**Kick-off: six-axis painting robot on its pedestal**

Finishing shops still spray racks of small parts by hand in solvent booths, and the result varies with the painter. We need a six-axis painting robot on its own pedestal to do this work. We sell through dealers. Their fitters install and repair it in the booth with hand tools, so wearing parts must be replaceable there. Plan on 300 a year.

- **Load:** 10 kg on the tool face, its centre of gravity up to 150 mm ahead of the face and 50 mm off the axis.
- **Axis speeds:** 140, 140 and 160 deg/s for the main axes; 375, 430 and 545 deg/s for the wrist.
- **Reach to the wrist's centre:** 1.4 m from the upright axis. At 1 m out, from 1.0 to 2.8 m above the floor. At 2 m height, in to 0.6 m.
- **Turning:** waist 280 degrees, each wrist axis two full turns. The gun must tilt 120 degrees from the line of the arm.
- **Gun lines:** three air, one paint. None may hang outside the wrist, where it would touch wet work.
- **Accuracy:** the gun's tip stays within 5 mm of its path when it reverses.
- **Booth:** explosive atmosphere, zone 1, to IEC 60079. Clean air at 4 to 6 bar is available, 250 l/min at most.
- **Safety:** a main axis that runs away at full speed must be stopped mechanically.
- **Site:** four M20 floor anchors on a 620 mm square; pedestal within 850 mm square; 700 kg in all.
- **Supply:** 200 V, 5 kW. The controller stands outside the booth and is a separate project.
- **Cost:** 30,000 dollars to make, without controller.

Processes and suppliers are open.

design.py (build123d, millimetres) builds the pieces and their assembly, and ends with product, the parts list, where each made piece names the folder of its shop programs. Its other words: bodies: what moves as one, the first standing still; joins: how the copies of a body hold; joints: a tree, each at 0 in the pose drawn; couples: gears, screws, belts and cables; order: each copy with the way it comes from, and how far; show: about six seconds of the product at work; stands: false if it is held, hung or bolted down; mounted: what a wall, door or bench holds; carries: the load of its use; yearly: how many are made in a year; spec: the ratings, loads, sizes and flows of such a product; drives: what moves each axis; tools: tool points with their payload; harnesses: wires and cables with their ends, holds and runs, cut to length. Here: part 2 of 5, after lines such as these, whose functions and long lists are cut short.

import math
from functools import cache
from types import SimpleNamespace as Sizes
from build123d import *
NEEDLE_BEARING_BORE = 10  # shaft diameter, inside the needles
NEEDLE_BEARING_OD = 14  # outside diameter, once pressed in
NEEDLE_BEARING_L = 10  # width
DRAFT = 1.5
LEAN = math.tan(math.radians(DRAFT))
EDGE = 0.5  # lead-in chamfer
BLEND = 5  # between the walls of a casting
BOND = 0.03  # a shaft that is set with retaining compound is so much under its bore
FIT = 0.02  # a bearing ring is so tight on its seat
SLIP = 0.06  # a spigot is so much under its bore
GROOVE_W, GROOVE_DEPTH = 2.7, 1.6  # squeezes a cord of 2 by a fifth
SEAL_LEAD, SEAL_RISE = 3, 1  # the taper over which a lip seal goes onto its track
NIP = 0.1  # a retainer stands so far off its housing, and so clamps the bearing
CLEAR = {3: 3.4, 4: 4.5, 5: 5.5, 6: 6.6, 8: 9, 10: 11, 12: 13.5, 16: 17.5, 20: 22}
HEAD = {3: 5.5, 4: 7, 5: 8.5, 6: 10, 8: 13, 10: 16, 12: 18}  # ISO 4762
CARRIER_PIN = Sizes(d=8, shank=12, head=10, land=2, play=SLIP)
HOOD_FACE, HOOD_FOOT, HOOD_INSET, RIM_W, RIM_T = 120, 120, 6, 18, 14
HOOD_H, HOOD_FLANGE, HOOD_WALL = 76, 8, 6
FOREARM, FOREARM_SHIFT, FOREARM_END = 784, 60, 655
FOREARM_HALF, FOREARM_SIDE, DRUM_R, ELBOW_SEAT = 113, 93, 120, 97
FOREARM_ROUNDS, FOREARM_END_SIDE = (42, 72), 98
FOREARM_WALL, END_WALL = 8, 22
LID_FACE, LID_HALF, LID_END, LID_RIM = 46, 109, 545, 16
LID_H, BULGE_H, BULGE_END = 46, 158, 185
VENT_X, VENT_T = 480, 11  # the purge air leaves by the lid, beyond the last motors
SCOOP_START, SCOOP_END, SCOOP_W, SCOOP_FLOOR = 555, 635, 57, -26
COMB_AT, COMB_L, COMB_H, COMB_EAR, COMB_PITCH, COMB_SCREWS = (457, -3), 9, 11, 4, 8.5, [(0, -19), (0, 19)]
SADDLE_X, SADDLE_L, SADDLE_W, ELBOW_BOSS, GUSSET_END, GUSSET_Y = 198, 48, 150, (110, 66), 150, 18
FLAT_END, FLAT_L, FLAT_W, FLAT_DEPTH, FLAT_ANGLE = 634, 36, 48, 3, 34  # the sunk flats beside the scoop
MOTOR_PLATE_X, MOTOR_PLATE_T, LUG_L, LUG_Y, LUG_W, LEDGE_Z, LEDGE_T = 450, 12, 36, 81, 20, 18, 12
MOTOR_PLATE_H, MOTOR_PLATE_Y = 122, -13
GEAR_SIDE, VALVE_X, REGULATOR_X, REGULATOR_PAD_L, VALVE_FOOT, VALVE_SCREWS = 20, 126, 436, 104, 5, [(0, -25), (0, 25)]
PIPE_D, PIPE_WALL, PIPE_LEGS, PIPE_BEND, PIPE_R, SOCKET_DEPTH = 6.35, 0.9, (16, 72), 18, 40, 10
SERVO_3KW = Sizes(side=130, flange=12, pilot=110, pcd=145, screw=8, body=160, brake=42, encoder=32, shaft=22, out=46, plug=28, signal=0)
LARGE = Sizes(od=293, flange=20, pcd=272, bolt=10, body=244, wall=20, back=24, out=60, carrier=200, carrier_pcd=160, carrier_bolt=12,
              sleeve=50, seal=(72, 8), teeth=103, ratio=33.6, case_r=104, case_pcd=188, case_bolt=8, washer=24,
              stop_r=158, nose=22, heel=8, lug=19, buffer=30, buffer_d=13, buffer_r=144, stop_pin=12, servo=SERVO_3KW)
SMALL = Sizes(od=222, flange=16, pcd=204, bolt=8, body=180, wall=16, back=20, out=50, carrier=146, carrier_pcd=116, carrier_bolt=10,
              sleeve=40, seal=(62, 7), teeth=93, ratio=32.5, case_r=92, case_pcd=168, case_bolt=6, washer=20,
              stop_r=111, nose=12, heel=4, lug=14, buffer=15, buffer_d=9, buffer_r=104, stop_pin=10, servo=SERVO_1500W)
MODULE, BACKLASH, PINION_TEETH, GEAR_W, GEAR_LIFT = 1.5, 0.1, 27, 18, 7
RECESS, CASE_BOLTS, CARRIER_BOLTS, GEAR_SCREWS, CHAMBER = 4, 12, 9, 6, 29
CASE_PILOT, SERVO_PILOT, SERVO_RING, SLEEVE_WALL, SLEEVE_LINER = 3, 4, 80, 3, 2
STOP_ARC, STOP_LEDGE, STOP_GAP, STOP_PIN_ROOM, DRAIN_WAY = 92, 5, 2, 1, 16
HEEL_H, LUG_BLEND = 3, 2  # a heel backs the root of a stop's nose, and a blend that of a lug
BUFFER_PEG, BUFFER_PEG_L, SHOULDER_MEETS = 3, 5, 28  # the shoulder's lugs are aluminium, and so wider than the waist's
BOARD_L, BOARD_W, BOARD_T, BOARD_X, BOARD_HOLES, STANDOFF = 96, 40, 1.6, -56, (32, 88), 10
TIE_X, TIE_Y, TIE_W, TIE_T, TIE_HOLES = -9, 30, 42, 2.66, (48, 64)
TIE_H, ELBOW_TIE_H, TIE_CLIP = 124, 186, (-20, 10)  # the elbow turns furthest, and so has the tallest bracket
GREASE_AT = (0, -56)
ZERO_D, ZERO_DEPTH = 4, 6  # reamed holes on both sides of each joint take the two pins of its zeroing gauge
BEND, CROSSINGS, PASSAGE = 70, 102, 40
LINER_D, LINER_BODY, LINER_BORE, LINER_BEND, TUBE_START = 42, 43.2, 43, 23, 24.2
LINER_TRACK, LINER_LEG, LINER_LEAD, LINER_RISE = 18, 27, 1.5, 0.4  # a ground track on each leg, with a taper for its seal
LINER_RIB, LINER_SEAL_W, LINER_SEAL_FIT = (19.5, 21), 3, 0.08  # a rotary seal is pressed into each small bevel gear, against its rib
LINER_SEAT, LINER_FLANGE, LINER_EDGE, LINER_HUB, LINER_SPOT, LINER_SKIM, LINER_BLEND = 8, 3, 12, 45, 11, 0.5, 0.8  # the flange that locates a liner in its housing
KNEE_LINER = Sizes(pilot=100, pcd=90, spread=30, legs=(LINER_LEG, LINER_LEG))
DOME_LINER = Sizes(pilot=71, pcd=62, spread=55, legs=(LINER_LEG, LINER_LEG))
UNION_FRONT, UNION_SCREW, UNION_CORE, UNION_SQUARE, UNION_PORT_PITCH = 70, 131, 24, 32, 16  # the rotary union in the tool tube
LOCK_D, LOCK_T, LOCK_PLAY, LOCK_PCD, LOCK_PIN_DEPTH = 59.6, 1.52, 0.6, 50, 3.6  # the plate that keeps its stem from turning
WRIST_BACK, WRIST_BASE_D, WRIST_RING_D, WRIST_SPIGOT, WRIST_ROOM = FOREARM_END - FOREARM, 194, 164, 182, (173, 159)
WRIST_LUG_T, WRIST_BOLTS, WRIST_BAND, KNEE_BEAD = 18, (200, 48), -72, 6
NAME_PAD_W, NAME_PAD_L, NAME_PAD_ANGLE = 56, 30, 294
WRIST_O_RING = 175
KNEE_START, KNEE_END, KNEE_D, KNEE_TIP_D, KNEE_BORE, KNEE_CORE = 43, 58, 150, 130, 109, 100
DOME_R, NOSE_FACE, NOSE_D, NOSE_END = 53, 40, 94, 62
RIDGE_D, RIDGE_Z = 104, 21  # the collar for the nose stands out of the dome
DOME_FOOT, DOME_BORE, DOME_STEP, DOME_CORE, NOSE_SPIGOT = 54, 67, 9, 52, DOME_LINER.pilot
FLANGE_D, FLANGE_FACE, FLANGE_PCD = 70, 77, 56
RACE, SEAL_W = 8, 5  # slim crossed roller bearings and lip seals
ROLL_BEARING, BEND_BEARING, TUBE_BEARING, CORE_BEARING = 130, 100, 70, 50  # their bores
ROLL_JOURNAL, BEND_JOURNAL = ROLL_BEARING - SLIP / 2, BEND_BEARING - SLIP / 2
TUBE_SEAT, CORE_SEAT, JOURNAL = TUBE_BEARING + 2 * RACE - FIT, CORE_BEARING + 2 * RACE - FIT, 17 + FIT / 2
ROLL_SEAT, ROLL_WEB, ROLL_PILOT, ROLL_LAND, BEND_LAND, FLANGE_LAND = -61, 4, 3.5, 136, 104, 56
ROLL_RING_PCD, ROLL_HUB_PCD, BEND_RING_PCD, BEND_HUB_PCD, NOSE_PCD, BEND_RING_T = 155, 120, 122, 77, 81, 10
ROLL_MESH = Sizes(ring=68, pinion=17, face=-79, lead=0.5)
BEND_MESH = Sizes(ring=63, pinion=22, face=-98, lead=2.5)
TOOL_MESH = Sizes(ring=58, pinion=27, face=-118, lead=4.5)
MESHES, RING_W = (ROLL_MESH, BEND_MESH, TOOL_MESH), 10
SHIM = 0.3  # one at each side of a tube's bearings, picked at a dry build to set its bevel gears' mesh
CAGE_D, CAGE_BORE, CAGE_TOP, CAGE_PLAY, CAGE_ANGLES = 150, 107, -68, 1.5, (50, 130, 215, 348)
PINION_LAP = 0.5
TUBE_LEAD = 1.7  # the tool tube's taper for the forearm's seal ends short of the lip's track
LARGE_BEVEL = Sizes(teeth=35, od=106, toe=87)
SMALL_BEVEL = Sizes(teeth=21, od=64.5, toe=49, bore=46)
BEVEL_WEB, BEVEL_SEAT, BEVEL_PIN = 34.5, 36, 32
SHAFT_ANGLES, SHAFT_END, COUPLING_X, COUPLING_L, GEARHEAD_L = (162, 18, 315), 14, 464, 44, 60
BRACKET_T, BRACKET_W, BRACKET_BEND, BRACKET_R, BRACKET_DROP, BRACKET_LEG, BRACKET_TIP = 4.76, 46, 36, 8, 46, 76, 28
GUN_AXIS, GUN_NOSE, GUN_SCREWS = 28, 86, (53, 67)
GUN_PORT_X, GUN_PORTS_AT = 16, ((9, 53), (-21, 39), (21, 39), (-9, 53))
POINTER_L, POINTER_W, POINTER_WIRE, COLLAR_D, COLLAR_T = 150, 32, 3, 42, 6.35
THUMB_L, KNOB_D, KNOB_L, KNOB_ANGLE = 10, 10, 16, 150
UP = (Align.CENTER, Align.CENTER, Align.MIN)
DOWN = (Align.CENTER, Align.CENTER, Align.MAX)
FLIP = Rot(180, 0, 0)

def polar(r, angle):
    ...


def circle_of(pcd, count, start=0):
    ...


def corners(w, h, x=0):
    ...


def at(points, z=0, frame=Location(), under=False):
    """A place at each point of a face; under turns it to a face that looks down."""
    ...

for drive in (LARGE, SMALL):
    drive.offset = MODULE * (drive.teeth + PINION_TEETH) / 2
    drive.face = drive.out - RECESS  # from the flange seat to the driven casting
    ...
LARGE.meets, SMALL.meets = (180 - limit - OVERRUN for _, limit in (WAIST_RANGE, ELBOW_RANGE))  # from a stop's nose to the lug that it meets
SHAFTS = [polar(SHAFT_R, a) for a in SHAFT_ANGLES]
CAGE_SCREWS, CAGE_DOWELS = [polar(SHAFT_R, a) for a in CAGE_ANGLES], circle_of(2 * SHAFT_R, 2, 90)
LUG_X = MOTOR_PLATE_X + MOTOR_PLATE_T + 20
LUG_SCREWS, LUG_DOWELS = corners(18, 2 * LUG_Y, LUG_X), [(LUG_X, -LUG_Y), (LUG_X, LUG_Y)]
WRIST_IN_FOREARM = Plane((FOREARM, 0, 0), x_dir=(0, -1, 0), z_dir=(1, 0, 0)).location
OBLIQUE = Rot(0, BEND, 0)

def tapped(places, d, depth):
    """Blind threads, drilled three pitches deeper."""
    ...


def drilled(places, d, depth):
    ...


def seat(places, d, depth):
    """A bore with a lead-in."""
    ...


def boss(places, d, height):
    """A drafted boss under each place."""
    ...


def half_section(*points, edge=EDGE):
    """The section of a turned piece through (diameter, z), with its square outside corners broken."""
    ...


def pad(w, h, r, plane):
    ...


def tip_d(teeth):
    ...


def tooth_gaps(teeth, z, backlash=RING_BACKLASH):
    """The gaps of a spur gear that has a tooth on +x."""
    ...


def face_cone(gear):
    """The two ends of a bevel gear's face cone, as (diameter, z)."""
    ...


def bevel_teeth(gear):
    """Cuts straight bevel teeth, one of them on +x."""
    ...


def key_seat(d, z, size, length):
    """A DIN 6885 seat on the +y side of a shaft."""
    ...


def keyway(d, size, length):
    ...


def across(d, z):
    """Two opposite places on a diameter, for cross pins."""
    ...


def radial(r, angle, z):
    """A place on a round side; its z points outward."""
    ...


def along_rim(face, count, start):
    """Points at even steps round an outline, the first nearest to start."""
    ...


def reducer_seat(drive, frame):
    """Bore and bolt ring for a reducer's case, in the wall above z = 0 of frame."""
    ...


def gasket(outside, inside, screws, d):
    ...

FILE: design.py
# ---------------------------------------------------------------- forearm

def forearm_section(x, wall):
    """Flat-sided at the elbow, nearly round at the wrist."""
    t = x / FOREARM_END
    half, side = FOREARM_HALF - wall, FOREARM_SIDE + t * (FOREARM_END_SIDE - FOREARM_SIDE) - wall
    top = half - side * LEAN
    with BuildSketch(Plane.YZ.offset(x)) as section:
        Polygon((half, 0), (top, side), (-top, side), (-half, 0), (-top, -side), (top, -side), align=None)
        fillet([v for v in section.vertices() if abs(v.Y) > 1], FOREARM_ROUNDS[0] + t * (FOREARM_ROUNDS[1] - FOREARM_ROUNDS[0]) - wall)
    return section.sketch


def lid_outline(inset, end=LID_END, z=0):
    r = LID_HALF - inset
    with BuildSketch(Plane.XY.offset(z)) as outline:
        with BuildLine():
            ThreePointArc((0, r), (-r, 0), (0, -r))
            Polyline((0, -r), (end - inset, -r), (end - inset, r), (0, r))
        make_face()
        fillet(outline.vertices().group_by(Axis.X)[-1], 50 - inset)
    return outline.sketch


@cache
def lid_screws():
    return along_rim(lid_outline(LID_RIM / 2), 16, (-LID_HALF, 0))


def forearm_tube(wall, end, cut, step):
    """Elbow drum and tube, cut back on the far side for the lid."""
    r, top = DRUM_R - wall, ELBOW_SEAT - (wall and SMALL.wall)
    with BuildPart() as tube:
        loft([forearm_section(20, wall), forearm_section(end, wall)], ruled=True)
        revolve(half_section((0, -60), (2 * r - 120 * LEAN, -60), (2 * r, 0), (2 * r - 2 * top * LEAN, top), (0, top), edge=0), Axis.Z)
        with BuildSketch(Plane.XZ):
            Polygon((-150, -cut), (-150, -cut - 90), (step + 20, -cut - 90), (step, -cut), align=None)
        extrude(amount=150, both=True, mode=Mode.SUBTRACT)
    return tube.part


def scoop(wall):
    """The pocket that leads the hoses down to the wrist's bore."""
    with BuildPart() as pocket:
        for z, start, w in ((SCOOP_FLOOR - wall, SCOOP_END - 34, SCOOP_W - 8), (FOREARM_END_SIDE + 8, SCOOP_START - 4, SCOOP_W)):
            with BuildSketch(Plane.XY.offset(z)) as mouth:
                end = SCOOP_END + (z - SCOOP_FLOOR) * LEAN + wall
                with Locations(((start - wall + end) / 2, 0)):
                    Rectangle(end - start + wall, w + 2 * wall)
                fillet(mouth.vertices().group_by(Axis.X)[0], w / 2 - 2 + wall)
                fillet(mouth.vertices().group_by(Axis.X)[-1], 4 + wall)
        loft(ruled=True)
    return pocket.part


LID_IN_FOREARM = Pos(0, 0, -LID_FACE) * FLIP
VENT_PAD = Pos(VENT_X, 0, LID_H - HOOD_WALL + VENT_T) * Rot(0, 0, -90)  # on the lid
VALVE_PAD, REGULATOR_PAD = (Plane((x, -FOREARM_HALF - 3, GEAR_SIDE), x_dir=(1, 0, 0), z_dir=(0, -1, 0)).location for x in (VALVE_X, REGULATOR_X))
LOCK_PINS = circle_of(LOCK_PCD, 2)
COMB_SEAT = Pos(0, 0, FOREARM_SIDE) * Rot(0, -math.degrees(math.atan2(FOREARM_END_SIDE - FOREARM_SIDE, FOREARM_END)), 0) * Pos(*COMB_AT)
STRIP_TOP, STRIP_HOLES = FOREARM_END_SIDE + 2, corners(50, 90, 598)
FOREARM_ZERO = [radial(DRUM_R - 2, 180, ELBOW_SEAT - 8)]


def forearm_skin():
    with BuildPart() as skin:
        add(forearm_tube(0, FOREARM_END, LID_FACE - 3, LID_END + 6))
        extrude(LID_IN_FOREARM * lid_outline(0, z=-5), 5, taper=DRAFT)
        extrude(pad(SADDLE_L, SADDLE_W, 10, Plane((SADDLE_X, 0, FOREARM_SIDE - 4))), 10, taper=10)
        for side in (-1, 1):
            extrude(pad(SADDLE_L - 8, 24, 4, Plane((SADDLE_X, side * (SADDLE_W / 2 - 17), FOREARM_SIDE + 6))), 2, taper=20)
            boss([Pos(ELBOW_BOSS[0], side * ELBOW_BOSS[1], ELBOW_SEAT - 0.5)], 26, 5)
            extrude(pad(84, 22, 5, Plane((598, side * 45, STRIP_TOP - 12))), 12, taper=2 * DRAFT)
            r = FOREARM_ROUNDS[1]
            floor = Pos(FLAT_END, side * (FOREARM_HALF - r), FOREARM_END_SIDE - r) * Rot(-side * FLAT_ANGLE, 0, 0) * Pos(0, 0, r - FLAT_DEPTH)
            with BuildSketch(Plane(floor * Rot(90, 0, 0))):
                Polygon((0, 0), (2 * FLAT_DEPTH, 2 * FLAT_DEPTH), (-2 * FLAT_L, 2 * FLAT_DEPTH), align=None)
            extrude(amount=FLAT_W / 2, both=True, mode=Mode.SUBTRACT)
        extrude(pad(GUSSET_END - DRUM_R + 10, 16, 6, Plane(((GUSSET_END + DRUM_R - 10) / 2, GUSSET_Y, FOREARM_SIDE - 0.5))), 4, taper=45)
        extrude(pad(64, 64, 8, Plane(VALVE_PAD)), -8)
        extrude(pad(REGULATOR_PAD_L, 64, 8, Plane(REGULATOR_PAD)), -9)
    return skin.part


def forearm_room():
    with BuildPart() as room:
        add(forearm_tube(FOREARM_WALL, FOREARM_END - END_WALL, LID_FACE - RIM_T, LID_END + 12))
        fillet(room.faces().sort_by(Axis.X)[-1].edges(), BLEND)
        extrude(LID_IN_FOREARM * lid_outline(LID_RIM), -RIM_T - 2)
        with Locations((0, 0, ELBOW_SEAT)):
            Cylinder(DRUM_R - 2, SMALL.wall, align=DOWN, mode=Mode.SUBTRACT)
        add(scoop(7), mode=Mode.SUBTRACT)
        with Locations([(LUG_X, side * (LUG_Y + 10), LEDGE_Z) for side in (-1, 1)]):
            Box(LUG_L, 38, LEDGE_T, align=UP, mode=Mode.SUBTRACT)
    return room.part


def make_forearm():
    end = WRIST_IN_FOREARM * Pos(0, 0, WRIST_BACK)
    with BuildPart() as arm:
        add(forearm_skin())
        add(forearm_room(), mode=Mode.SUBTRACT)
        add(scoop(0), mode=Mode.SUBTRACT)
        reducer_seat(SMALL, Pos(0, 0, ELBOW_SEAT) * FLIP)
        tapped(at(lid_screws(), 0, LID_IN_FOREARM), 5, 9)
        drilled(at(LUG_SCREWS, LEDGE_Z, under=True), 6, LEDGE_T)
        drilled(at(LUG_DOWELS, LEDGE_Z, under=True) + at(CAGE_DOWELS, -6, end), 6, 7)
        drilled(at(CAGE_SCREWS, -6, end), 6, END_WALL - 4)
        drilled(FOREARM_ZERO, ZERO_D, ZERO_DEPTH)
        tapped(at(STRIP_HOLES, STRIP_TOP), 4, 5)
        drilled(at(VALVE_SCREWS, 0, VALVE_PAD) + at(VALVE_SCREWS, 0, REGULATOR_PAD), 5, 15)
        drilled(at(COMB_SCREWS, 1, COMB_SEAT), 4, FOREARM_WALL + 2)
        seat([end], WRIST_SPIGOT, 6)
        ring_groove(WRIST_O_RING, -6, end)
        seat(at([(0, 0)], -6, end), CORE_BEARING + 10, SEAL_W + 2)
        drilled([end], PASSAGE, END_WALL + 2)
        drilled(at(LOCK_PINS, LOCK_SEAT, WRIST_IN_FOREARM), 3, LOCK_PIN_DEPTH)
        seat(at(SHAFTS, -6, end), 30 - FIT, 7)
        drilled(at(SHAFTS, 0, end), 25, 15)
        drilled(at(SHAFTS, 0, end), 20, END_WALL + 2)
        tapped(at(corners(*WRIST_BOLTS), 0, end), 8, 14)
    return arm.part


def lid_dome(wall):
    with BuildPart() as dome:
        for inset, end, height in ((LID_RIM, LID_END, LID_H), (LID_RIM - 2, BULGE_END, BULGE_H)):
            with BuildPart() as hump:
                extrude(lid_outline(inset + wall, end), height - wall, taper=2)
                fillet(hump.faces().sort_by(Axis.Z)[-1].edges(), 28 - wall)
        fillet(dome.edges(Select.NEW).filter_by_position(Axis.Z, 1, BULGE_H), BLEND)
    return dome.part


def lid_skin():
    with BuildPart() as skin:
        extrude(lid_outline(0), HOOD_FLANGE, taper=DRAFT)
        add(lid_dome(0))
        fillet(skin.edges(Select.NEW).filter_by_position(Axis.Z, 1, HOOD_FLANGE + 1), 2)
        boss([VENT_PAD], 32, VENT_T)
        fillet(skin.edges(Select.NEW), 2)
    return skin.part


def make_elbow_lid():
    with BuildPart() as lid:
        add(lid_skin())
        add(lid_dome(HOOD_WALL), mode=Mode.SUBTRACT)
        drilled(at(lid_screws(), HOOD_FLANGE), CLEAR[5], HOOD_FLANGE)
        drilled([VENT_PAD], 20, VENT_T)
    return lid.part


def make_lid_gasket():
    return gasket(lid_outline(0), lid_outline(LID_RIM), lid_screws(), 5)


# ---------------------------------------------------------------- main drives

def ring_groove(d, z, frame=Location()):
    """For an O-ring of that bore with a cord of 2."""
    with BuildSketch(Plane.XZ, mode=Mode.PRIVATE) as groove:
        with Locations((d / 2 + 1, z)):
            Rectangle(GROOVE_W, 2 * GROOVE_DEPTH)
    revolve(frame * groove.sketch, Axis(frame), mode=Mode.SUBTRACT)


def make_reducer_case(drive):
    """The pilot on its back centres the gear case."""
    body, front, pilot, top = drive.body - SLIP, 10 - drive.out, drive.chamber - SLIP, drive.back + CASE_PILOT
    with BuildPart() as case:
        revolve(half_section((drive.carrier, front), (body, front), (body, -drive.flange), (drive.od, -drive.flange), (drive.od, 0), (body, 0), (body, drive.back),
                             (pilot, drive.back), (pilot, top), (drive.hub + 0.1, top), (drive.hub + 0.1, 2),
                             (drive.carrier + 16, 2), (drive.carrier + 16, front + 8), (drive.carrier, front + 8)), Axis.Z)
        drilled(at(drive.bolts), CLEAR[drive.bolt], drive.flange)
        drilled(at(drive.case_bolts, drive.back), drive.case_bolt, 16)
        drilled(at([drive.stop_pin_at], -drive.flange, under=True), drive.stop_pin, drive.stop_pin_depth)
        ring_groove(drive.chamber + 6, drive.back)
    return case.part


def make_reducer_carrier(drive):
    d, bore, step = drive.carrier - SLIP, drive.sleeve + 0.1, 18.05 - drive.out
    with BuildPart() as carrier:
        revolve(half_section((drive.sleeve + 32, -drive.out), (d, -drive.out), (d, step), (d + 16, step), (d + 16, 1.95), (drive.hub + 10.1, 1.95),
                             (drive.hub + 10.1, -20), (bore, -20), (bore, 10 - drive.out), (drive.sleeve + 32, 10 - drive.out)), Axis.Z)
        drilled(at(drive.carrier_bolts, -drive.out, under=True), drive.carrier_bolt, 24)
        drilled(at([drive.dowel], -drive.out, under=True), CARRIER_PIN.d, CARRIER_PIN.head + 2)
        drilled(at(drive.sleeve_screws, 10 - drive.out, under=True), 4, 10)
        drilled(at([drive.drain], -drive.out, under=True), 10, 12)
        drilled(at([drive.drain], -drive.out, under=True), 8, drive.out + 2)  # old grease leaves the reducer's inside here
        ring_groove(drive.carrier - 14, -drive.out)
        ring_groove(drive.sleeve + 5, 10 - drive.out)
    return carrier.part


def make_reducer_input(drive):
    top, d = drive.back + GEAR_LIFT + 3, drive.hub - SLIP
    with BuildPart() as shaft:
        revolve(half_section((drive.sleeve + 4, -19.95), (d + 10, -19.95), (d + 10, 1.95), (d, 1.95), (d, top), (drive.sleeve + 4, top)), Axis.Z)
        drilled(at(drive.gear_screws, top), 5, 14)
    return shaft.part


def centre_gear(drive):
    with BuildPart() as gear:
        revolve(half_section((drive.hub, 0), (tip_d(drive.teeth), 0), (tip_d(drive.teeth), GEAR_W), (drive.hub + 4, GEAR_W), (drive.hub + 4, 11),
                             (drive.sleeve + 4, 11), (drive.sleeve + 4, 3), (drive.hub, 3)), Axis.Z)
        extrude(tooth_gaps(drive.teeth, 0, BACKLASH), GEAR_W, mode=Mode.SUBTRACT)
        drilled(at(drive.gear_screws, 11), CLEAR[5], 8)
    return gear.part


def make_large_centre_gear():
    return centre_gear(LARGE)


def make_small_centre_gear():
    return centre_gear(SMALL)


PINION_L, PINION_HUB, PINION_SCREW = 32, 36, 26


def make_servo_pinion():
    bore, tip = SERVO_3KW.shaft, tip_d(PINION_TEETH)
    with BuildPart() as pinion:
        revolve(half_section((bore, 0), (tip, 0), (tip, GEAR_W + 2), (PINION_HUB, GEAR_W + 2), (PINION_HUB, PINION_L), (bore, PINION_L)), Axis.Z)
        extrude(tooth_gaps(PINION_TEETH, 0, BACKLASH), GEAR_W + 2, mode=Mode.SUBTRACT)
        keyway(bore, 6, PINION_L)
        drilled(across(PINION_HUB, PINION_SCREW)[:1], 5, 9)
    return pinion.part

def gear_case(drive):
    """Covers the spur stage, carries the servo and holds the sleeve's seal."""
    h, servo, motor = drive.top - drive.back, drive.servo, [(drive.offset, 0)]
    with BuildPart() as case:
        extrude(Pos(0, 0, h) * FLIP * gear_case_outline(drive), h, taper=DRAFT)
        seat([FLIP], drive.chamber, CHAMBER)
        seat([Pos(0, 0, CHAMBER) * FLIP], drive.seal[0], drive.seal[1] + 0.5)
        drilled([Pos(0, 0, h)], drive.sleeve + 4, h)
        seat(at(motor, h), servo.pilot, SERVO_PILOT + 0.2)
        ring_groove(SERVO_RING, h - SERVO_PILOT, Pos(drive.offset, 0))
        drilled(at(motor, h), tip_d(PINION_TEETH) + 4.5, h - 4)
        drilled(at(drive.case_bolts, h), CLEAR[drive.case_bolt], h)
        tapped(at(drive.servo_screws, h), servo.screw, 2 * servo.screw)
        tapped(at(corners(*BOARD_HOLES, BOARD_X), h), 3, 8)
        tapped(at([(0, y) for y in TIE_HOLES], h), 5, 12)
        drilled(at([GREASE_AT], h), 10, h - CHAMBER)
    return case.part


def gear_case_outline(drive):
    with BuildSketch() as outline:
        Circle(drive.case_r)
        with Locations((drive.offset, 0)):
            Rectangle(drive.servo.side, drive.servo.side)
        fillet([v for v in outline.vertices() if v.X > 0], 14)
    return outline.sketch


def make_large_gear_case():
    return gear_case(LARGE)


def make_small_gear_case():
    return gear_case(SMALL)


def cable_sleeve(drive):
    d, bore, length = drive.sleeve, drive.sleeve - 2 * SLEEVE_WALL, drive.sleeve_l
    with BuildPart() as sleeve:
        revolve(half_section((bore, 0), (d + 30, 0), (d + 30, 4), (d, 4), (d, length - SEAL_LEAD), (d - 2 * SEAL_RISE, length), (bore, length)), Axis.Z)
        drilled(at(drive.sleeve_screws, 4), CLEAR[4], 4)
    return sleeve.part


def make_large_sleeve():
    return cable_sleeve(LARGE)


def make_small_sleeve():
    return cable_sleeve(SMALL)


def sleeve_liner(drive):
    """The wires slide on it and on its flared mouths."""
    d, length = drive.sleeve - 2 * SLEEVE_WALL - 0.2, drive.sleeve_l
    bore = drive.sleeve - 2 * (SLEEVE_WALL + SLEEVE_LINER)
    with BuildPart() as liner:
        revolve(half_section((bore, 2), (bore + 5, -3), (drive.sleeve + 6, -3), (drive.sleeve + 6, 0), (d, 0), (d, length), (bore + 1.6, length), (bore, length - 3)), Axis.Z)
    return liner.part


def make_large_liner():
    return sleeve_liner(LARGE)


def make_small_liner():
    return sleeve_liner(SMALL)


def stop_arc(drive):
    with BuildPart() as arc:
        for z in (0, drive.stop_foot + drive.lug):
            with BuildSketch(Plane.XY.offset(z)):
                with BuildLine(mode=Mode.PRIVATE):
                    middle = CenterArc((0, 0), (drive.stop_in + drive.stop_r) / 2, -STOP_ARC / 2, STOP_ARC)
                SlotArc(middle, drive.stop_r - drive.stop_in - 2 * LEAN * z)
        loft(ruled=True)
    return arc.part


def buffer_seats(drive):
    return [Pos(drive.buffer_r, 0) * side for side in across(drive.nose, drive.stop_foot + (HEEL_H + drive.lug + STOP_GAP) / 2)]


def stop_relief(drive, flank):
    """The room for the lugs, on both sides of the nose and its heel."""
    edge, foot, top = drive.nose / 2 + drive.heel, drive.stop_foot, drive.stop_foot + drive.lug
    with BuildSketch(Plane.YZ) as relief:
        Polygon((flank, top), (edge, foot + HEEL_H), (edge + HEEL_H, foot), (drive.stop_r, foot), (drive.stop_r, top), align=None)
        mirror(about=Plane.YZ)
    return relief.sketch


def stop_block(drive):
    """Lies on the reducer's flange under four of its bolts; one dowel under its nose takes the blow."""
    with BuildPart() as stop:
        add(stop_arc(drive))
        extrude(stop_relief(drive, drive.nose / 2), drive.stop_r + 1, mode=Mode.SUBTRACT)
        with Locations([(0, side * (drive.stop_r + drive.nose) / 2, drive.stop_foot + HEEL_H) for side in (-1, 1)]):
            Box(2 * drive.stop_r, drive.stop_r, drive.lug, align=UP, mode=Mode.SUBTRACT)
        with Locations(*at(drive.stop_bolts, drive.stop_foot)):
            CounterBoreHole(CLEAR[drive.bolt] / 2, (HEAD[drive.bolt] + 1) / 2, drive.stop_foot - STOP_LEDGE)
        seat(at([drive.stop_pin_at], under=True), drive.stop_pin, drive.stop_pin_depth + STOP_PIN_ROOM)
        drilled(buffer_seats(drive)[:1], BUFFER_PEG, drive.nose)
    return stop.part


def make_large_stop():
    return stop_block(LARGE)


def make_small_stop():
    return stop_block(SMALL)


def stop_buffer(drive):
    """A slug that a runaway joint upsets to about half its length; it is renewed after a crash."""
    peg = BUFFER_PEG - BOND
    with BuildPart() as buffer:
        revolve(half_section((0, -BUFFER_PEG_L), (peg, -BUFFER_PEG_L), (peg, 0), (drive.buffer_d, 0), (drive.buffer_d, drive.buffer), (0, drive.buffer), edge=0), Axis.Z)
    return buffer.part


def make_large_buffer():
    return stop_buffer(LARGE)


def make_small_buffer():
    return stop_buffer(SMALL)


def tie_clip_seat(height):
    return Pos(TIE_CLIP[0], TIE_Y, height - TIE_CLIP[1]) * Rot(90, 0, 0)


def tie_bracket(height):
    """Carries the cushioned clamp at which the trunk's twist ends."""
    with BuildPart() as bracket:
        with BuildSketch(Plane.YZ.offset(TIE_X)) as side:
            toe, y = TIE_HOLES[1] + 8, TIE_Y + TIE_T
            Polygon((TIE_Y, 0), (toe, 0), (toe, TIE_T), (y, TIE_T), (y, height), (TIE_Y, height), align=None)
            fillet(side.vertices().sort_by_distance((y, TIE_T))[0], 3)
            fillet(side.vertices().sort_by_distance((TIE_Y, 0))[0], 3 + TIE_T)
        extrude(amount=TIE_W / 2, both=True)
        drilled(at([(0, y) for y in TIE_HOLES], TIE_T), CLEAR[5], TIE_T)
        drilled([tie_clip_seat(height)], CLEAR[6], TIE_T)
    return bracket.part


def make_tie_bracket():
    return tie_bracket(TIE_H)


def make_elbow_tie_bracket():
    return tie_bracket(ELBOW_TIE_H)


def make_encoder_board():
    with BuildPart() as board:
        Box(BOARD_W, BOARD_L, BOARD_T, align=UP)
        drilled(at(corners(*BOARD_HOLES), BOARD_T), 3.2, BOARD_T)
    return board.part


def power_socket(servo):
    """The mouth of a servo's power socket; its z is the way the plug comes out."""
    if servo.plug:
        return Pos(0, servo.side / 2 + servo.plug / 2 + 2, 50)
    return Pos(0, 11, servo.body + servo.brake + servo.encoder + 4)


def signal_socket(servo):
    if servo.plug:
        return Rot(0, 0, servo.signal) * Pos(0, 46, servo.body + servo.brake + 12) * Rot(-90, 0, 0)
    return Pos(0, -11, servo.body + servo.brake + servo.encoder + 4)


def make_servo_stator(servo):
    with BuildPart() as stator:
        with BuildSketch():
            RegularPolygon(servo.side / 2 - 1, 8, major_radius=False, rotation=22.5)
        extrude(amount=servo.body)
        if servo.pilot:
            extrude(pad(servo.side, servo.side, servo.side / 10, Plane.XY), servo.flange)
            Cylinder((servo.pilot - SLIP) / 2, SERVO_PILOT, align=DOWN)
            drilled(at(circle_of(servo.pcd, 4, 45), servo.flange), CLEAR[servo.screw], servo.flange)
            with Locations(power_socket(servo) * Pos(0, -3)):
                Box(servo.plug, servo.plug + 6, 30, align=DOWN)
        with Locations((0, 0, 16)):
            Cylinder(servo.side * 0.28 + 0.5, servo.body - 32, align=UP, mode=Mode.SUBTRACT)
        Hole(servo.shaft / 2 + 0.05)
    return stator.part


def make_servo_rotor(servo):
    d, core, tail = servo.shaft - 0.02, servo.side * 0.56, servo.body + servo.brake + 8
    with BuildPart() as rotor:
        revolve(half_section((0, -servo.out), (d, -servo.out), (d, 16.05), (core, 16.05), (core, servo.body - 16.05), (d, servo.body - 16.05), (d, tail), (0, tail), edge=0), Axis.Z)
        if servo.pilot:
            key_seat(servo.shaft, PINION_L / 2 - servo.out, 6, 25)
    return rotor.part


def make_servo_brake(servo):
    with BuildPart() as brake:
        d, top = servo.side * 0.88, servo.body + servo.brake
        revolve(half_section((servo.shaft + 0.1, servo.body), (d, servo.body), (d, top), (servo.shaft + 0.1, top), edge=1), Axis.Z)
    return brake.part


def make_servo_encoder(servo):
    foot = servo.body + servo.brake
    with BuildPart() as encoder:
        with Locations((0, 0, foot)):
            Cylinder(min(38, servo.side * 0.42), servo.encoder, align=UP)
            fillet(encoder.edges().sort_by(Axis.Z)[-1], 4)
            Cylinder(servo.shaft / 2 + 0.5, 9, align=UP, mode=Mode.SUBTRACT)
        with Locations(signal_socket(servo), *([] if servo.plug else [power_socket(servo)])):
            Box(16, 14, 12, align=DOWN)
    return encoder.part


# ---------------------------------------------------------------- wrist drives

GEARHEAD_PILOT, GEARHEAD_PCD = 40, 52
LUG_HOLES, LUG_PINS = ([Pos(y, 12 - LEDGE_Z, x - MOTOR_PLATE_X) * Rot(-90, 0, 0) for x, y in points] for points in (LUG_SCREWS, LUG_DOWELS))


def make_gearhead_case():
    """z = 0 is the face on the motor plate; the servo is at +z."""
    with BuildPart() as case:
        revolve(half_section((SHAFT_END + 0.1, -3), (GEARHEAD_PILOT - SLIP, -3), (GEARHEAD_PILOT - SLIP, 0), (60, 0), (60, GEARHEAD_L), (SHAFT_END + 1, GEARHEAD_L),
                             (SHAFT_END + 1, 34), (40, 34), (40, 14), (SHAFT_END + 0.1, 14)), Axis.Z)
        drilled(at(circle_of(GEARHEAD_PCD, 4, 45), under=True), 5, 10)
    return case.part


def make_gearhead_output():
    d = SHAFT_END - 0.02
    with BuildPart() as carrier:
        revolve(half_section((0, -35), (d, -35), (d, 14.05), (39.9, 14.05), (39.9, 33.95), (15, 33.95), (15, 23), (0, 23), edge=0), Axis.Z)
        key_seat(SHAFT_END, -25, 5, 16)
    return carrier.part


def motor_plate_outline():
    with BuildSketch() as outline:
        with Locations((0, MOTOR_PLATE_Y)):
            Rectangle(2 * LUG_Y + LUG_W, MOTOR_PLATE_H)
        for end, r in ((0, 30), (-1, 16)):
            fillet(outline.vertices().group_by(Axis.Y)[end], r)
    return outline.sketch


def make_motor_plate():
    """In the wrist's frame; z = 0 is the face for the gearheads."""
    with BuildPart() as plate:
        extrude(motor_plate_outline(), MOTOR_PLATE_T)
        with Locations([(side * LUG_Y, 6 - LEDGE_Z, MOTOR_PLATE_T) for side in (-1, 1)]):
            Box(LUG_W, 12, LUG_L, align=UP)
        seat(at(SHAFTS, under=True), GEARHEAD_PILOT, MOTOR_PLATE_T)
        drilled([p for x, y in SHAFTS for p in at(circle_of(GEARHEAD_PCD, 4, 45), MOTOR_PLATE_T, Pos(x, y))], CLEAR[5], MOTOR_PLATE_T)
        drilled(LUG_HOLES, CLEAR[6], 12)
        drilled(LUG_PINS, 6, 12)
    return plate.part


COUPLING_SCREWS = [across(28, z)[0] for z in (11, COUPLING_L - 11)]


def make_coupling():
    with BuildPart() as sleeve:
        revolve(half_section((SHAFT_END, 0), (28, 0), (28, COUPLING_L), (SHAFT_END, COUPLING_L)), Axis.Z)
        keyway(SHAFT_END, 5, COUPLING_L)
        drilled(COUPLING_SCREWS, 5, 9)
    return sleeve.part


SHAFT_TAIL, SHAFT_SEAT, SHAFT_NOSE = COUPLING_X + COUPLING_L / 2 + 1 - FOREARM, WRIST_BACK - 6, ROLL_MESH.face + ROLL_MESH.lead


def pinion_shaft(mesh):
    """The pinion stands between a ball bearing in the forearm and a needle bearing in the cage."""
    tip, end, low, high, nose = tip_d(mesh.pinion), SHAFT_END - 0.02, mesh.face - RING_W - PINION_LAP, mesh.face + mesh.lead, SHAFT_NOSE
    neck = [(16, high), (16, nose)] if high < nose else []
    with BuildPart() as shaft:
        revolve(half_section((0, SHAFT_TAIL), (end, SHAFT_TAIL), (end, SHAFT_TAIL + 22), (16, SHAFT_TAIL + 22), (16, SHAFT_SEAT - 8), (JOURNAL, SHAFT_SEAT - 7), (JOURNAL, SHAFT_SEAT),
                             (20, SHAFT_SEAT), (20, low), (tip, low), (tip, high), *neck, (NEEDLE_BEARING_BORE, nose), (NEEDLE_BEARING_BORE, CAGE_TOP), (0, CAGE_TOP)), Axis.Z)
        extrude(tooth_gaps(mesh.pinion, high), low - high, mode=Mode.SUBTRACT)
        key_seat(SHAFT_END, SHAFT_TAIL + 10, 5, 16)
    return shaft.part


def make_roll_shaft():
    return pinion_shaft(ROLL_MESH)


def make_bend_shaft():
    return pinion_shaft(BEND_MESH)


def make_tool_shaft():
    return pinion_shaft(TOOL_MESH)


def make_pinion_cage():
    """Stands on three legs round the ring gears, and carries the noses of the pinion shafts."""
    with BuildPart() as cage:
        revolve(half_section((CAGE_BORE, SHAFT_SEAT), (CAGE_D, SHAFT_SEAT), (CAGE_D, CAGE_TOP), (CAGE_BORE, CAGE_TOP)), Axis.Z)
        for place, mesh in zip(at(SHAFTS, SHAFT_SEAT, under=True), MESHES):
            drilled([place], tip_d(mesh.pinion) + CAGE_PLAY, CAGE_TOP - NEEDLE_BEARING_L - SHAFT_SEAT)
        drilled(at(SHAFTS, CAGE_TOP), NEEDLE_BEARING_OD - FIT, NEEDLE_BEARING_L)
        drilled(at(CAGE_DOWELS, SHAFT_SEAT, under=True), 6, 8)
        with Locations(*at(CAGE_SCREWS, CAGE_TOP)):
            CounterBoreHole(CLEAR[6] / 2, (HEAD[6] + 1) / 2, NEEDLE_BEARING_L)
    return cage.part


# ---------------------------------------------------------------- wrist

def wrist_base_skin():
    with BuildPart() as skin:
        revolve(half_section((0, WRIST_BACK), (WRIST_BASE_D, WRIST_BACK), (WRIST_RING_D + 5, WRIST_BAND - 2), (WRIST_RING_D + 1, WRIST_BAND),
                             (WRIST_RING_D, ROLL_SEAT + RACE), (0, ROLL_SEAT + RACE), edge=0), Axis.Z)
        extrude(pad(WRIST_BOLTS[0] + 22, WRIST_BOLTS[1] + 24, 12, Plane.XY.offset(WRIST_BACK)), WRIST_LUG_T, taper=5)
        fillet(skin.edges(Select.NEW).filter_by_position(Axis.Z, WRIST_BACK + 1, 0), 3)
        for z, r, w in ((0, WRIST_BASE_D / 2 + 0.5, NAME_PAD_W + 2), (NAME_PAD_L, WRIST_BASE_D / 2 - 5, NAME_PAD_W)):  # the pad for the rating plate
            with BuildSketch(Plane(Pos(0, 0, WRIST_BACK + z) * Rot(0, 0, NAME_PAD_ANGLE + 180))):
                Circle(r)
                with Locations((-r, 0)):
                    Rectangle(40, w, mode=Mode.INTERSECT)
        loft(ruled=True)
    return skin.part


def wrist_base_bore():
    outer, (wide, narrow) = ROLL_BEARING + 2 * RACE, WRIST_ROOM
    return [(wide, WRIST_BACK - 6), (wide, -112), (narrow, -77), (CAGE_D + 3, -73), (CAGE_D + 3, CAGE_TOP + 1.5), (outer - 5, CAGE_TOP + 1.5),
            (outer - 5, ROLL_SEAT), (outer, ROLL_SEAT), (outer, ROLL_SEAT + RACE - EDGE), (outer + 2 * EDGE, ROLL_SEAT + RACE)]


WRIST_ZERO = [radial(WRIST_RING_D / 2 + 0.5, 270, ROLL_SEAT + 2)]
KNEE_ZERO = [radial(KNEE_D / 2 - 1, 270, -30), OBLIQUE * radial(KNEE_TIP_D / 2 + 1, 270, KNEE_END - 14)]
DOME_ZERO, NOSE_ZERO, FLANGE_ZERO = [radial(DOME_R, 90, -26)], [radial(NOSE_D / 2, 120, NOSE_END - 10)], [radial(FLANGE_D / 2, 120, FLANGE_FACE - 7)]
# Each of the three gear rooms is greased by one port with the plug of its other port out; the knee is filled at KNEE_PLUG
PORT_D, PORT_THREAD, PORT_DEPTH, PLUG_L, PLUG_SUNK = 8, 11, 26, 8, 1.5  # for DIN 906 plugs M8 x 1
BASE_PORTS = [radial(WRIST_BOLTS[0] / 2 + 11, angle, WRIST_BACK + WRIST_LUG_T / 2) for angle in (0, 180)]
KNEE_PORTS = [OBLIQUE * radial(KNEE_TIP_D / 2 + 2.5, 90, 20)]
DOME_PORTS = [radial(DOME_R, 200, -20), OBLIQUE * radial(RIDGE_D / 2 - 1.5, 200, NOSE_FACE - 9)]


def grease_ports(places):
    drilled(places, PORT_D, PORT_THREAD)
    drilled(places, PORT_D - 1, PORT_DEPTH)


def make_wrist_base():
    with BuildPart() as base:
        add(wrist_base_skin())
        revolve(half_section((0, WRIST_BACK - 6), (WRIST_SPIGOT - SLIP - 1, WRIST_BACK - 6), (WRIST_SPIGOT - SLIP, WRIST_BACK - 5.5),
                             (WRIST_SPIGOT - SLIP, WRIST_BACK), (0, WRIST_BACK), edge=0), Axis.Z)
        revolve(half_section((0, WRIST_BACK - 6), *wrist_base_bore(), (0, ROLL_SEAT + RACE), edge=0), Axis.Z, mode=Mode.SUBTRACT)
        drilled(at(corners(*WRIST_BOLTS), WRIST_BACK + WRIST_LUG_T), CLEAR[8], WRIST_LUG_T)
        tapped(at(circle_of(ROLL_RING_PCD, 8, 22.5), ROLL_SEAT + RACE), 3, 7)
        grease_ports(BASE_PORTS)
        drilled(WRIST_ZERO, ZERO_D, ZERO_DEPTH)
    return base.part


def make_roll_ring():
    """Clamps the first roll's bearing and holds its seal."""
    with BuildPart() as ring:
        revolve(half_section((ROLL_LAND + 5, 0), (ROLL_BEARING + 2 * RACE, 0), (ROLL_BEARING + 2 * RACE + 1, NIP), (WRIST_RING_D, NIP), (WRIST_RING_D, RACE),
                             (ROLL_LAND + 10, RACE), (ROLL_LAND + 10, RACE - SEAL_W), (ROLL_LAND + 5, RACE - SEAL_W)), Axis.Z)
        with Locations(*at(circle_of(ROLL_RING_PCD, 8, 22.5), RACE)):
            CounterBoreHole(CLEAR[3] / 2, 3, 3.5)
    return ring.part


def make_bend_ring():
    """Clamps the oblique roll's bearing and holds its seal."""
    step = BEND_RING_T - SEAL_W
    with BuildPart() as ring:
        revolve(half_section((BEND_LAND + 7, 0), (BEND_BEARING + 2 * RACE, 0), (BEND_BEARING + 2 * RACE + 1, NIP), (KNEE_TIP_D - 2, NIP), (KNEE_TIP_D - 2, BEND_RING_T),
                             (BEND_LAND + 10, BEND_RING_T), (BEND_LAND + 10, step), (BEND_LAND + 7, step)), Axis.Z)
        drilled(at(BEND_RING_SCREWS, BEND_RING_T), CLEAR[3], BEND_RING_T)
    return ring.part


def seal_track(journal, land, width):
    """A hardened ring for the lip to run on; the seal goes on over its long taper."""
    with BuildPart() as ring:
        revolve(half_section((journal + BOND, 0), (land - 2 * SEAL_RISE, 0), (land, SEAL_LEAD), (land, width), (journal + BOND, width), edge=0.4), Axis.Z)
    return ring.part


def make_roll_track():
    return seal_track(ROLL_JOURNAL, ROLL_LAND, -KNEE_START - ROLL_SEAT - RACE)


def make_bend_track():
    return seal_track(BEND_JOURNAL, BEND_LAND, BEND_RING_T + 1)


BEND_RING_SCREWS = circle_of(BEND_RING_PCD, 8, 15)
KNEE_PLUG = Pos(-4, -69, 0) * Rot(90, 0, 0)


def liner_screws(size, z, frame=Location()):
    return at([polar(size.pcd / 2, 180 + side * size.spread) for side in (-1, 1)], LINER_SEAT + z, frame)


def knee_fan(first, last):
    """Circles that fan out from the first roll's face to the oblique face."""
    cos, sin = polar(1, BEND)
    pivot = (KNEE_END + KNEE_START * cos) / sin
    tip = (KNEE_START + KNEE_END * cos) / sin
    with BuildPart() as fan:
        for t in (0, 0.25, 0.5, 0.75, 1):
            with BuildSketch(Plane(Pos(pivot, 0, -KNEE_START) * Rot(0, BEND * t, 0) * Pos(-pivot - t * (tip - pivot) + 8 * t * (1 - t), 0))):
                Circle((first + t * (last - first)) / 2 - 8 * t * (1 - t))
        loft()
    return fan.part


def knee_skin():
    with BuildPart() as skin:
        add(knee_fan(KNEE_D, KNEE_TIP_D))
        boss([KNEE_PLUG], 18, 10)
        fillet(skin.edges(Select.NEW), 2)
        ends = (Pos(0, 0, -KNEE_START), OBLIQUE * Pos(0, 0, KNEE_END) * FLIP)
        for end, d in zip(ends, (KNEE_D, KNEE_TIP_D)):
            revolve(end * Rot(0, 0, 90) * half_section((0, 0), (d + 3, 0), (d + 3, KNEE_BEAD - 2), (d - 8, KNEE_BEAD), (0, KNEE_BEAD), edge=0), Axis(end))
        for end in ends:
            split(bisect_by=Plane(end))
    return skin.part


def make_wrist_knee():
    foot = ROLL_SEAT + NIP
    with BuildPart() as knee:
        add(knee_skin())
        revolve(half_section((KNEE_BORE, foot), (ROLL_JOURNAL, foot), (ROLL_JOURNAL, -KNEE_START + 1), (KNEE_BORE, -KNEE_START + 1)), Axis.Z)
        add(knee_fan(KNEE_CORE, KNEE_CORE), mode=Mode.SUBTRACT)
        drilled([Pos(0, 0, foot) * FLIP], KNEE_BORE, -foot - 30)
        drilled([OBLIQUE * Pos(0, 0, KNEE_END)], KNEE_BORE + 2, KNEE_END - 30)
        seat([OBLIQUE * Pos(0, 0, KNEE_END)], BEND_BEARING + 2 * RACE, RACE)
        drilled([OBLIQUE * Pos(0, 0, KNEE_END)], KNEE_LINER.pilot, KNEE_END - LINER_SEAT)
        tapped(liner_screws(KNEE_LINER, 0, OBLIQUE), 4, 8)
        tapped(at(circle_of(ROLL_HUB_PCD, 8, 22.5), foot, under=True), 4, 9)
        tapped(at(BEND_RING_SCREWS, KNEE_END, OBLIQUE), 3, 7)
        drilled([KNEE_PLUG], 10, 32)
        grease_ports(KNEE_PORTS)
        drilled(KNEE_ZERO, ZERO_D, ZERO_DEPTH)
    return knee.part


def dome_skin(foot=KNEE_END + BEND_RING_T + 1 - CROSSINGS, face=NOSE_FACE):
    """About the second crossing point; z is the oblique axis."""
    r = DOME_R
    with BuildPart() as skin:
        with BuildSketch(Plane.YZ):
            with BuildLine():
                Polyline((0, r), (0, foot), (r, foot), (r, 0))
                RadiusArc((r, 0), (0, r), -r)
            make_face()
        revolve(axis=Axis.Z)
        split(bisect_by=Plane(OBLIQUE).offset(face), keep=Keep.BOTTOM)
        revolve(OBLIQUE * half_section((0, RIDGE_Z - 2), (NOSE_D, RIDGE_Z - 2), (RIDGE_D, RIDGE_Z), (NOSE_D, face), (0, face), edge=0), Axis(OBLIQUE))
        split(bisect_by=Plane.XY.offset(foot))
    return skin.part


def dome_room(reach=50):
    """Two bores that meet in a mitre."""
    with BuildPart() as room:
        for frame, keep in ((FLIP, Keep.BOTTOM), (OBLIQUE, Keep.TOP)):
            with BuildPart():
                with Locations(frame * Pos(0, 0, reach)):
                    Cylinder(DOME_CORE / 2, reach + DOME_CORE / 2, align=DOWN)
                split(bisect_by=Plane(Rot(0, BEND / 2, 0)), keep=keep)
    return room.part


def make_wrist_dome():
    foot, race = DOME_FOOT - CROSSINGS, KNEE_END - CROSSINGS
    with BuildPart() as dome:
        add(dome_skin())
        revolve(half_section((DOME_BORE, foot), (BEND_JOURNAL, foot), (BEND_JOURNAL, race + BEND_RING_T + 2), (DOME_BORE, race + BEND_RING_T + 2)), Axis.Z)
        add(dome_room(), mode=Mode.SUBTRACT)
        drilled([Pos(0, 0, foot) * FLIP], DOME_BORE, -foot - DOME_STEP)
        seat([OBLIQUE * Pos(0, 0, NOSE_FACE)], NOSE_SPIGOT, NOSE_FACE - LINER_SEAT)
        tapped(liner_screws(DOME_LINER, 0, OBLIQUE), 4, 8)
        tapped(at(circle_of(BEND_HUB_PCD, 8, 22.5), foot, under=True), 4, 8)
        tapped(at(circle_of(NOSE_PCD, 4, 45), NOSE_FACE, OBLIQUE), 4, 9)
        grease_ports(DOME_PORTS)
        drilled(DOME_ZERO, ZERO_D, ZERO_DEPTH)
    return dome.part


def make_wrist_nose():
    """Holds the flange's two bearings back to back, and its seal."""
    outer, s = CORE_SEAT, BEVEL_SEAT
    with BuildPart() as nose:
        revolve(half_section((outer, s), (NOSE_SPIGOT - SLIP, s), (NOSE_SPIGOT - SLIP, NOSE_FACE), (NOSE_D, NOSE_FACE), (NOSE_D, NOSE_END), (outer, NOSE_END),
                             (outer, s + RACE + 2), (outer - 5, s + RACE + 2), (outer - 5, s + RACE), (outer, s + RACE)), Axis.Z)
        with Locations(*at(circle_of(NOSE_PCD, 4, 45), NOSE_END)):
            CounterBoreHole(CLEAR[4] / 2, 3.75, 4.5)
        drilled(NOSE_ZERO, ZERO_D, ZERO_DEPTH)
    return nose.part


def make_roll_gear():
    outer, tip, face, top = TUBE_SEAT, tip_d(ROLL_MESH.ring), ROLL_MESH.face, ROLL_SEAT + ROLL_PILOT
    with BuildPart() as gear:
        revolve(half_section((outer, ROLL_SEAT), (KNEE_CORE, ROLL_SEAT), (KNEE_CORE, top), (KNEE_BORE - SLIP, top), (KNEE_BORE - SLIP, ROLL_SEAT),
                             (ROLL_BEARING + 5, ROLL_SEAT), (ROLL_BEARING + 5, ROLL_SEAT - ROLL_WEB), (96, ROLL_SEAT - ROLL_WEB),
                             (96, face), (tip, face), (tip, face - RING_W), (outer, face - RING_W), (outer, face - 2), (outer - 5, face - 2),
                             (outer - 5, ROLL_SEAT - RACE), (outer, ROLL_SEAT - RACE)), Axis.Z)
        extrude(tooth_gaps(ROLL_MESH.ring, face), -RING_W, mode=Mode.SUBTRACT)
        drilled(at(circle_of(ROLL_HUB_PCD, 8, 22.5), top), CLEAR[4], ROLL_PILOT + ROLL_WEB)
    return gear.part


BEND_PIN, TOOL_PIN = BEND_MESH.face + 4, TOOL_MESH.face + 4


def make_bend_gear():
    outer, tip, face, top = CORE_SEAT, tip_d(BEND_MESH.ring), BEND_MESH.face, ROLL_MESH.face - RING_W - SHIM
    with BuildPart() as gear:
        revolve(half_section((TUBE_BEARING + BOND, top), (76, top), (80, top - 2), (80, face), (tip, face), (tip, face - RING_W), (76, face - RING_W), (76, face - 12), (outer, face - 12),
                             (outer, face - 4), (outer - 5, face - 4), (outer - 5, face - 2), (TUBE_BEARING + BOND, face - 2)), Axis.Z)
        extrude(tooth_gaps(BEND_MESH.ring, face), -RING_W, mode=Mode.SUBTRACT)
        drilled(across(80, BEND_PIN), 4, 7)
    return gear.part


def make_tool_gear():
    tip, face, top = tip_d(TOOL_MESH.ring), TOOL_MESH.face, TOOL_MESH.face + RACE - SHIM
    with BuildPart() as gear:
        revolve(half_section((CORE_BEARING + BOND, top), (FLANGE_LAND, top), (FLANGE_LAND, face), (tip, face), (tip, face - RING_W), (CORE_BEARING + BOND, face - RING_W)), Axis.Z)
        extrude(tooth_gaps(TOOL_MESH.ring, face), -RING_W, mode=Mode.SUBTRACT)
        drilled(across(FLANGE_LAND, TOOL_PIN), 3, 5)
    return gear.part


def large_bevel_head():
    """From the bearing's shoulder inside, over the face cone."""
    outer = CORE_SEAT
    return [(outer - 5, BEVEL_SEAT + RACE), (outer, BEVEL_SEAT + RACE), (outer, BEVEL_WEB), (LARGE_BEVEL.toe, BEVEL_WEB), *face_cone(LARGE_BEVEL)]


def make_bend_tube():  # z points back along the forearm
    end, bore, shoulder = 1.5 - BEND_MESH.face, CORE_SEAT - 5, -ROLL_SEAT - SHIM
    with BuildPart() as tube:
        revolve(half_section(*large_bevel_head(), (LARGE_BEVEL.od, 46), (76, 46), (76, shoulder), (TUBE_BEARING, shoulder), (TUBE_BEARING, end), (bore, end)), Axis.Z)
        bevel_teeth(LARGE_BEVEL)
        drilled(across(TUBE_BEARING, -BEND_PIN), 4, 6)
    return tube.part


def make_dome_bevel():
    outer, race = CORE_SEAT, KNEE_END - RACE
    with BuildPart() as gear:
        revolve(half_section(*large_bevel_head(), (LARGE_BEVEL.od, race), (BEND_JOURNAL, race), (BEND_JOURNAL, DOME_FOOT - NIP), (outer, DOME_FOOT - NIP),
                             (outer, DOME_FOOT - RACE), (outer - 5, DOME_FOOT - RACE)), Axis.Z)
        bevel_teeth(LARGE_BEVEL)
        drilled(at(circle_of(BEND_HUB_PCD, 8, 22.5), BEVEL_WEB, under=True), CLEAR[4], DOME_FOOT)
        drilled(at(circle_of(BEND_HUB_PCD, 8, 22.5), BEVEL_WEB, under=True), 7.5, 6)
    return gear.part


BEVEL_BACK = BEVEL_SEAT - SHIM


def make_small_bevel():
    bore, (front, back) = SMALL_BEVEL.bore, LINER_RIB
    with BuildPart() as gear:
        revolve(half_section(*face_cone(SMALL_BEVEL), (SMALL_BEVEL.od, 28.5), (FLANGE_LAND, 28.5), (FLANGE_LAND, BEVEL_BACK), (bore, BEVEL_BACK),
                             (bore, back), (LINER_BORE, back), (LINER_BORE, front), (SMALL_BEVEL.toe, front)), Axis.Z)
        bevel_teeth(SMALL_BEVEL)
        drilled(across(FLANGE_LAND, BEVEL_PIN), 3, 7)
    return gear.part


LOCK_SEAT = SHAFT_SEAT - SEAL_W - 2
TOOL_TUBE_END = -LOCK_SEAT - 2.5
BEVEL_SPIGOT = [(PASSAGE, LINER_LEG + 1), (LINER_BORE, LINER_LEG + 1), (LINER_BORE, TUBE_START), (SMALL_BEVEL.bore - BOND, TUBE_START),
                (SMALL_BEVEL.bore - BOND, BEVEL_BACK), (CORE_BEARING, BEVEL_BACK)]

def make_tool_tube():  # z points back along the forearm
    """The rotary union stops on the shoulder in its bore."""
    with BuildPart() as tube:
        revolve(half_section(*BEVEL_SPIGOT, (CORE_BEARING, TOOL_TUBE_END - TUBE_LEAD), (CORE_BEARING - 2 * SEAL_RISE, TOOL_TUBE_END),
                             (LINER_BORE, TOOL_TUBE_END), (LINER_BORE, UNION_FRONT), (PASSAGE, UNION_FRONT)), Axis.Z)
        drilled(across(CORE_BEARING, BEVEL_PIN) + across(CORE_BEARING, -TOOL_PIN), 3, 7)
        drilled(across(CORE_BEARING, UNION_SCREW), 4, 6)
    return tube.part


def make_idler_tube():
    with BuildPart() as tube:
        revolve(half_section(*BEVEL_SPIGOT, *[(d, CROSSINGS - z) for d, z in BEVEL_SPIGOT[::-1]]), Axis.Z)
        drilled(across(CORE_BEARING, BEVEL_PIN) + across(CORE_BEARING, CROSSINGS - BEVEL_PIN), 3, 7)
    return tube.part


LINER_LEGS = (Location(), OBLIQUE.inverse() * FLIP)


def liner_elbow(d, front, back):
    with BuildPart(mode=Mode.PRIVATE) as elbow:
        with BuildLine() as path:
            FilletPolyline((0, 0, front), (0, 0, 0), (LINER_LEGS[1] * Pos(0, 0, back)).position, radius=LINER_BEND)
        with BuildSketch(Plane.XY.offset(front)):
            Circle(d / 2)
        sweep(path=path.wire())
    return elbow.part


def liner_flange(d):
    """Cut back where the bevel gears mesh."""
    with BuildSketch(mode=Mode.PRIVATE) as flange:
        Circle(d / 2)
        with Locations((LINER_EDGE, 0)):
            Rectangle(d, d, align=(Align.MIN, Align.CENTER), mode=Mode.SUBTRACT)
    return flange.sketch


def liner_hub():
    """What stays as cast on the flange's back, inside its milled seat."""
    with BuildSketch(mode=Mode.PRIVATE) as hub:
        Circle(LINER_HUB / 2)
        Rectangle(LINER_HUB, LINER_HUB, align=(Align.MIN, Align.CENTER))
    return hub.sketch


def hose_liner(size):
    """Keeps the hoses off a bevel pair and the grease in. It is screwed to its housing; the seals of both gears run on its hardened legs."""
    with BuildPart() as liner:
        add(liner_elbow(LINER_BODY, *size.legs))
        extrude(Pos(0, 0, LINER_SEAT - LINER_SKIM) * liner_flange(size.pilot - SLIP), LINER_FLANGE + 2 * LINER_SKIM)
        fillet(liner.edges(Select.NEW).filter_by(Plane.XY), LINER_BLEND)
        add(liner_elbow(PASSAGE, *size.legs), mode=Mode.SUBTRACT)
        for leg, end in zip(LINER_LEGS, size.legs):
            revolve(leg * half_section((LINER_BODY + 1, LINER_TRACK), (LINER_D, LINER_TRACK), (LINER_D, end - LINER_LEAD), (LINER_D - 2 * LINER_RISE, end),
                                       (LINER_BODY + 1, end), edge=0), Axis(leg), mode=Mode.SUBTRACT)
        with BuildSketch(Plane.XY.offset(LINER_SEAT)):
            add(liner_flange(size.pilot + 1))
            add(liner_hub(), mode=Mode.SUBTRACT)
        extrude(amount=-LINER_SKIM, mode=Mode.SUBTRACT)
        drilled(liner_screws(size, LINER_FLANGE + LINER_SKIM), LINER_SPOT, LINER_SKIM)
        drilled(liner_screws(size, LINER_FLANGE), CLEAR[4], LINER_FLANGE)
    return liner.part


def make_knee_liner():
    return hose_liner(KNEE_LINER)


def make_dome_liner():
    return hose_liner(DOME_LINER)


UNION_D, UNION_FLATS, UNION_BACK = LINER_BORE - SLIP, LINER_BORE - 1, FOREARM - SCOOP_END
UNION_OUTLETS = at(corners(UNION_PORT_PITCH, UNION_PORT_PITCH), UNION_FRONT - 3, under=True)
UNION_STUB, *UNION_INLETS = at(corners(UNION_PORT_PITCH, UNION_PORT_PITCH)[::-1], UNION_BACK + 2)


def make_union_rotor():  # z points back along the forearm
    """Turns with the tool tube, whose set screws bear on its two flats; the gun's hoses leave its front."""
    bore, back = UNION_CORE + 0.1, TOOL_TUBE_END - 1
    with BuildPart() as rotor:
        revolve(half_section((0, UNION_FRONT), (UNION_D, UNION_FRONT), (UNION_D, back), (bore, back), (bore, UNION_FRONT + 22), (bore + 6, UNION_FRONT + 22),
                             (bore + 6, UNION_FRONT + 16), (0, UNION_FRONT + 16)), Axis.Z)
        with Locations(*across(UNION_FLATS, UNION_SCREW)):
            Box(14, 7, 2, align=UP, mode=Mode.SUBTRACT)
        with Locations(*UNION_OUTLETS):
            Cylinder(5.5, 4, align=DOWN)
    return rotor.part


def make_union_stem():
    """Stands still in the lock plate, with three push-in air ports and a stub for the paint."""
    front, back = UNION_FRONT + 16.05, TOOL_TUBE_END - 0.95
    with BuildPart() as stem:
        revolve(half_section((0, front), (UNION_CORE + 6, front), (UNION_CORE + 6, front + 5.9), (UNION_CORE, front + 5.9), (UNION_CORE, back), (0, back), edge=0), Axis.Z)
        extrude(pad(UNION_SQUARE, UNION_SQUARE, 8, Plane.XY.offset(back)), UNION_BACK - back)
        chamfer(stem.faces().sort_by(Axis.Z)[-1].edges(), 1)
        with Locations(*UNION_INLETS):
            Cylinder(6.5, 3, align=DOWN)
        with Locations(UNION_STUB * Pos(0, 0, SOCKET_DEPTH)):
            Cylinder(PIPE_D / 2, SOCKET_DEPTH + 3, align=DOWN)
    return stem.part


def make_lock_plate():
    """Lies on two pins behind the forearm's seal. The union's stem floats in its square, so the union's bearings take no side load."""
    with BuildPart() as plate:
        with BuildSketch():
            Circle(LOCK_D / 2)
            RectangleRounded(UNION_SQUARE + LOCK_PLAY, UNION_SQUARE + LOCK_PLAY, 8, mode=Mode.SUBTRACT)
            with Locations(LOCK_PINS):
                Circle(1.6, mode=Mode.SUBTRACT)
        extrude(amount=LOCK_T)
    return plate.part


def make_idler_spacer():
    with BuildPart() as spacer:
        bore, length = CORE_BEARING + 0.1, CROSSINGS - BEVEL_SEAT - DOME_FOOT
        revolve(half_section((bore, 0), (FLANGE_LAND, 0), (FLANGE_LAND, length), (bore, length)), Axis.Z)
    return spacer.part


def shim_ring(bore):
    with BuildPart() as shim:
        Cylinder(bore / 2 + 3, SHIM, align=UP)
        Hole(bore / 2 + 0.1)
    return shim.part


def make_core_shim():
    return shim_ring(CORE_BEARING)


def make_tube_shim():
    return shim_ring(TUBE_BEARING)


FLANGE_SCREWS, FLANGE_DOWELS = circle_of(FLANGE_PCD, 6, 30), circle_of(FLANGE_PCD, 2)
FLANGE_SHOULDER = BEVEL_SEAT + 2 * RACE + 2 + SHIM


def make_tool_flange():
    with BuildPart() as flange:
        revolve(half_section(*BEVEL_SPIGOT, (CORE_BEARING, FLANGE_SHOULDER), (FLANGE_LAND, FLANGE_SHOULDER),
                             (FLANGE_LAND, NOSE_END + 1), (FLANGE_D, NOSE_END + 1), (FLANGE_D, FLANGE_FACE), (PASSAGE, FLANGE_FACE)), Axis.Z)
        drilled(across(CORE_BEARING, BEVEL_PIN), 3, 7)
        tapped(at(FLANGE_SCREWS, FLANGE_FACE), 6, 9)
        drilled(at(FLANGE_DOWELS, FLANGE_FACE), 6, 7)
        drilled(FLANGE_ZERO, ZERO_D, ZERO_DEPTH)
    return flange.part


# ---------------------------------------------------------------- gun

GUN_IN_BRACKET = Pos(BRACKET_DROP, 0, BRACKET_T + BRACKET_R) * Rot(0, -BRACKET_BEND, 0) * Pos(0, 0, -BRACKET_R)  # x runs down the leg's inner face
GUN_PORTS = [Pos(GUN_PORT_X, y, z) * Rot(0, -90, 0) for y, z in GUN_PORTS_AT]
NOZZLE = Pos(GUN_NOSE, 0, GUN_AXIS) * Rot(0, 90, 0) * Rot(0, 0, 90)
KNOB_SEAT = radial(COLLAR_D / 2, KNOB_ANGLE, COLLAR_T / 2)


def bracket_foot():
    with BuildSketch() as foot:
        Circle(FLANGE_D / 2 + 3)
        Rectangle(BRACKET_DROP, BRACKET_W, align=(Align.MIN, Align.CENTER))
        Circle(PASSAGE / 2 + 0.15, mode=Mode.SUBTRACT)
        with Locations(FLANGE_SCREWS):
            Circle(CLEAR[6] / 2, mode=Mode.SUBTRACT)
        with Locations(FLANGE_DOWELS):
            Circle(3.1, mode=Mode.SUBTRACT)
    return foot.sketch
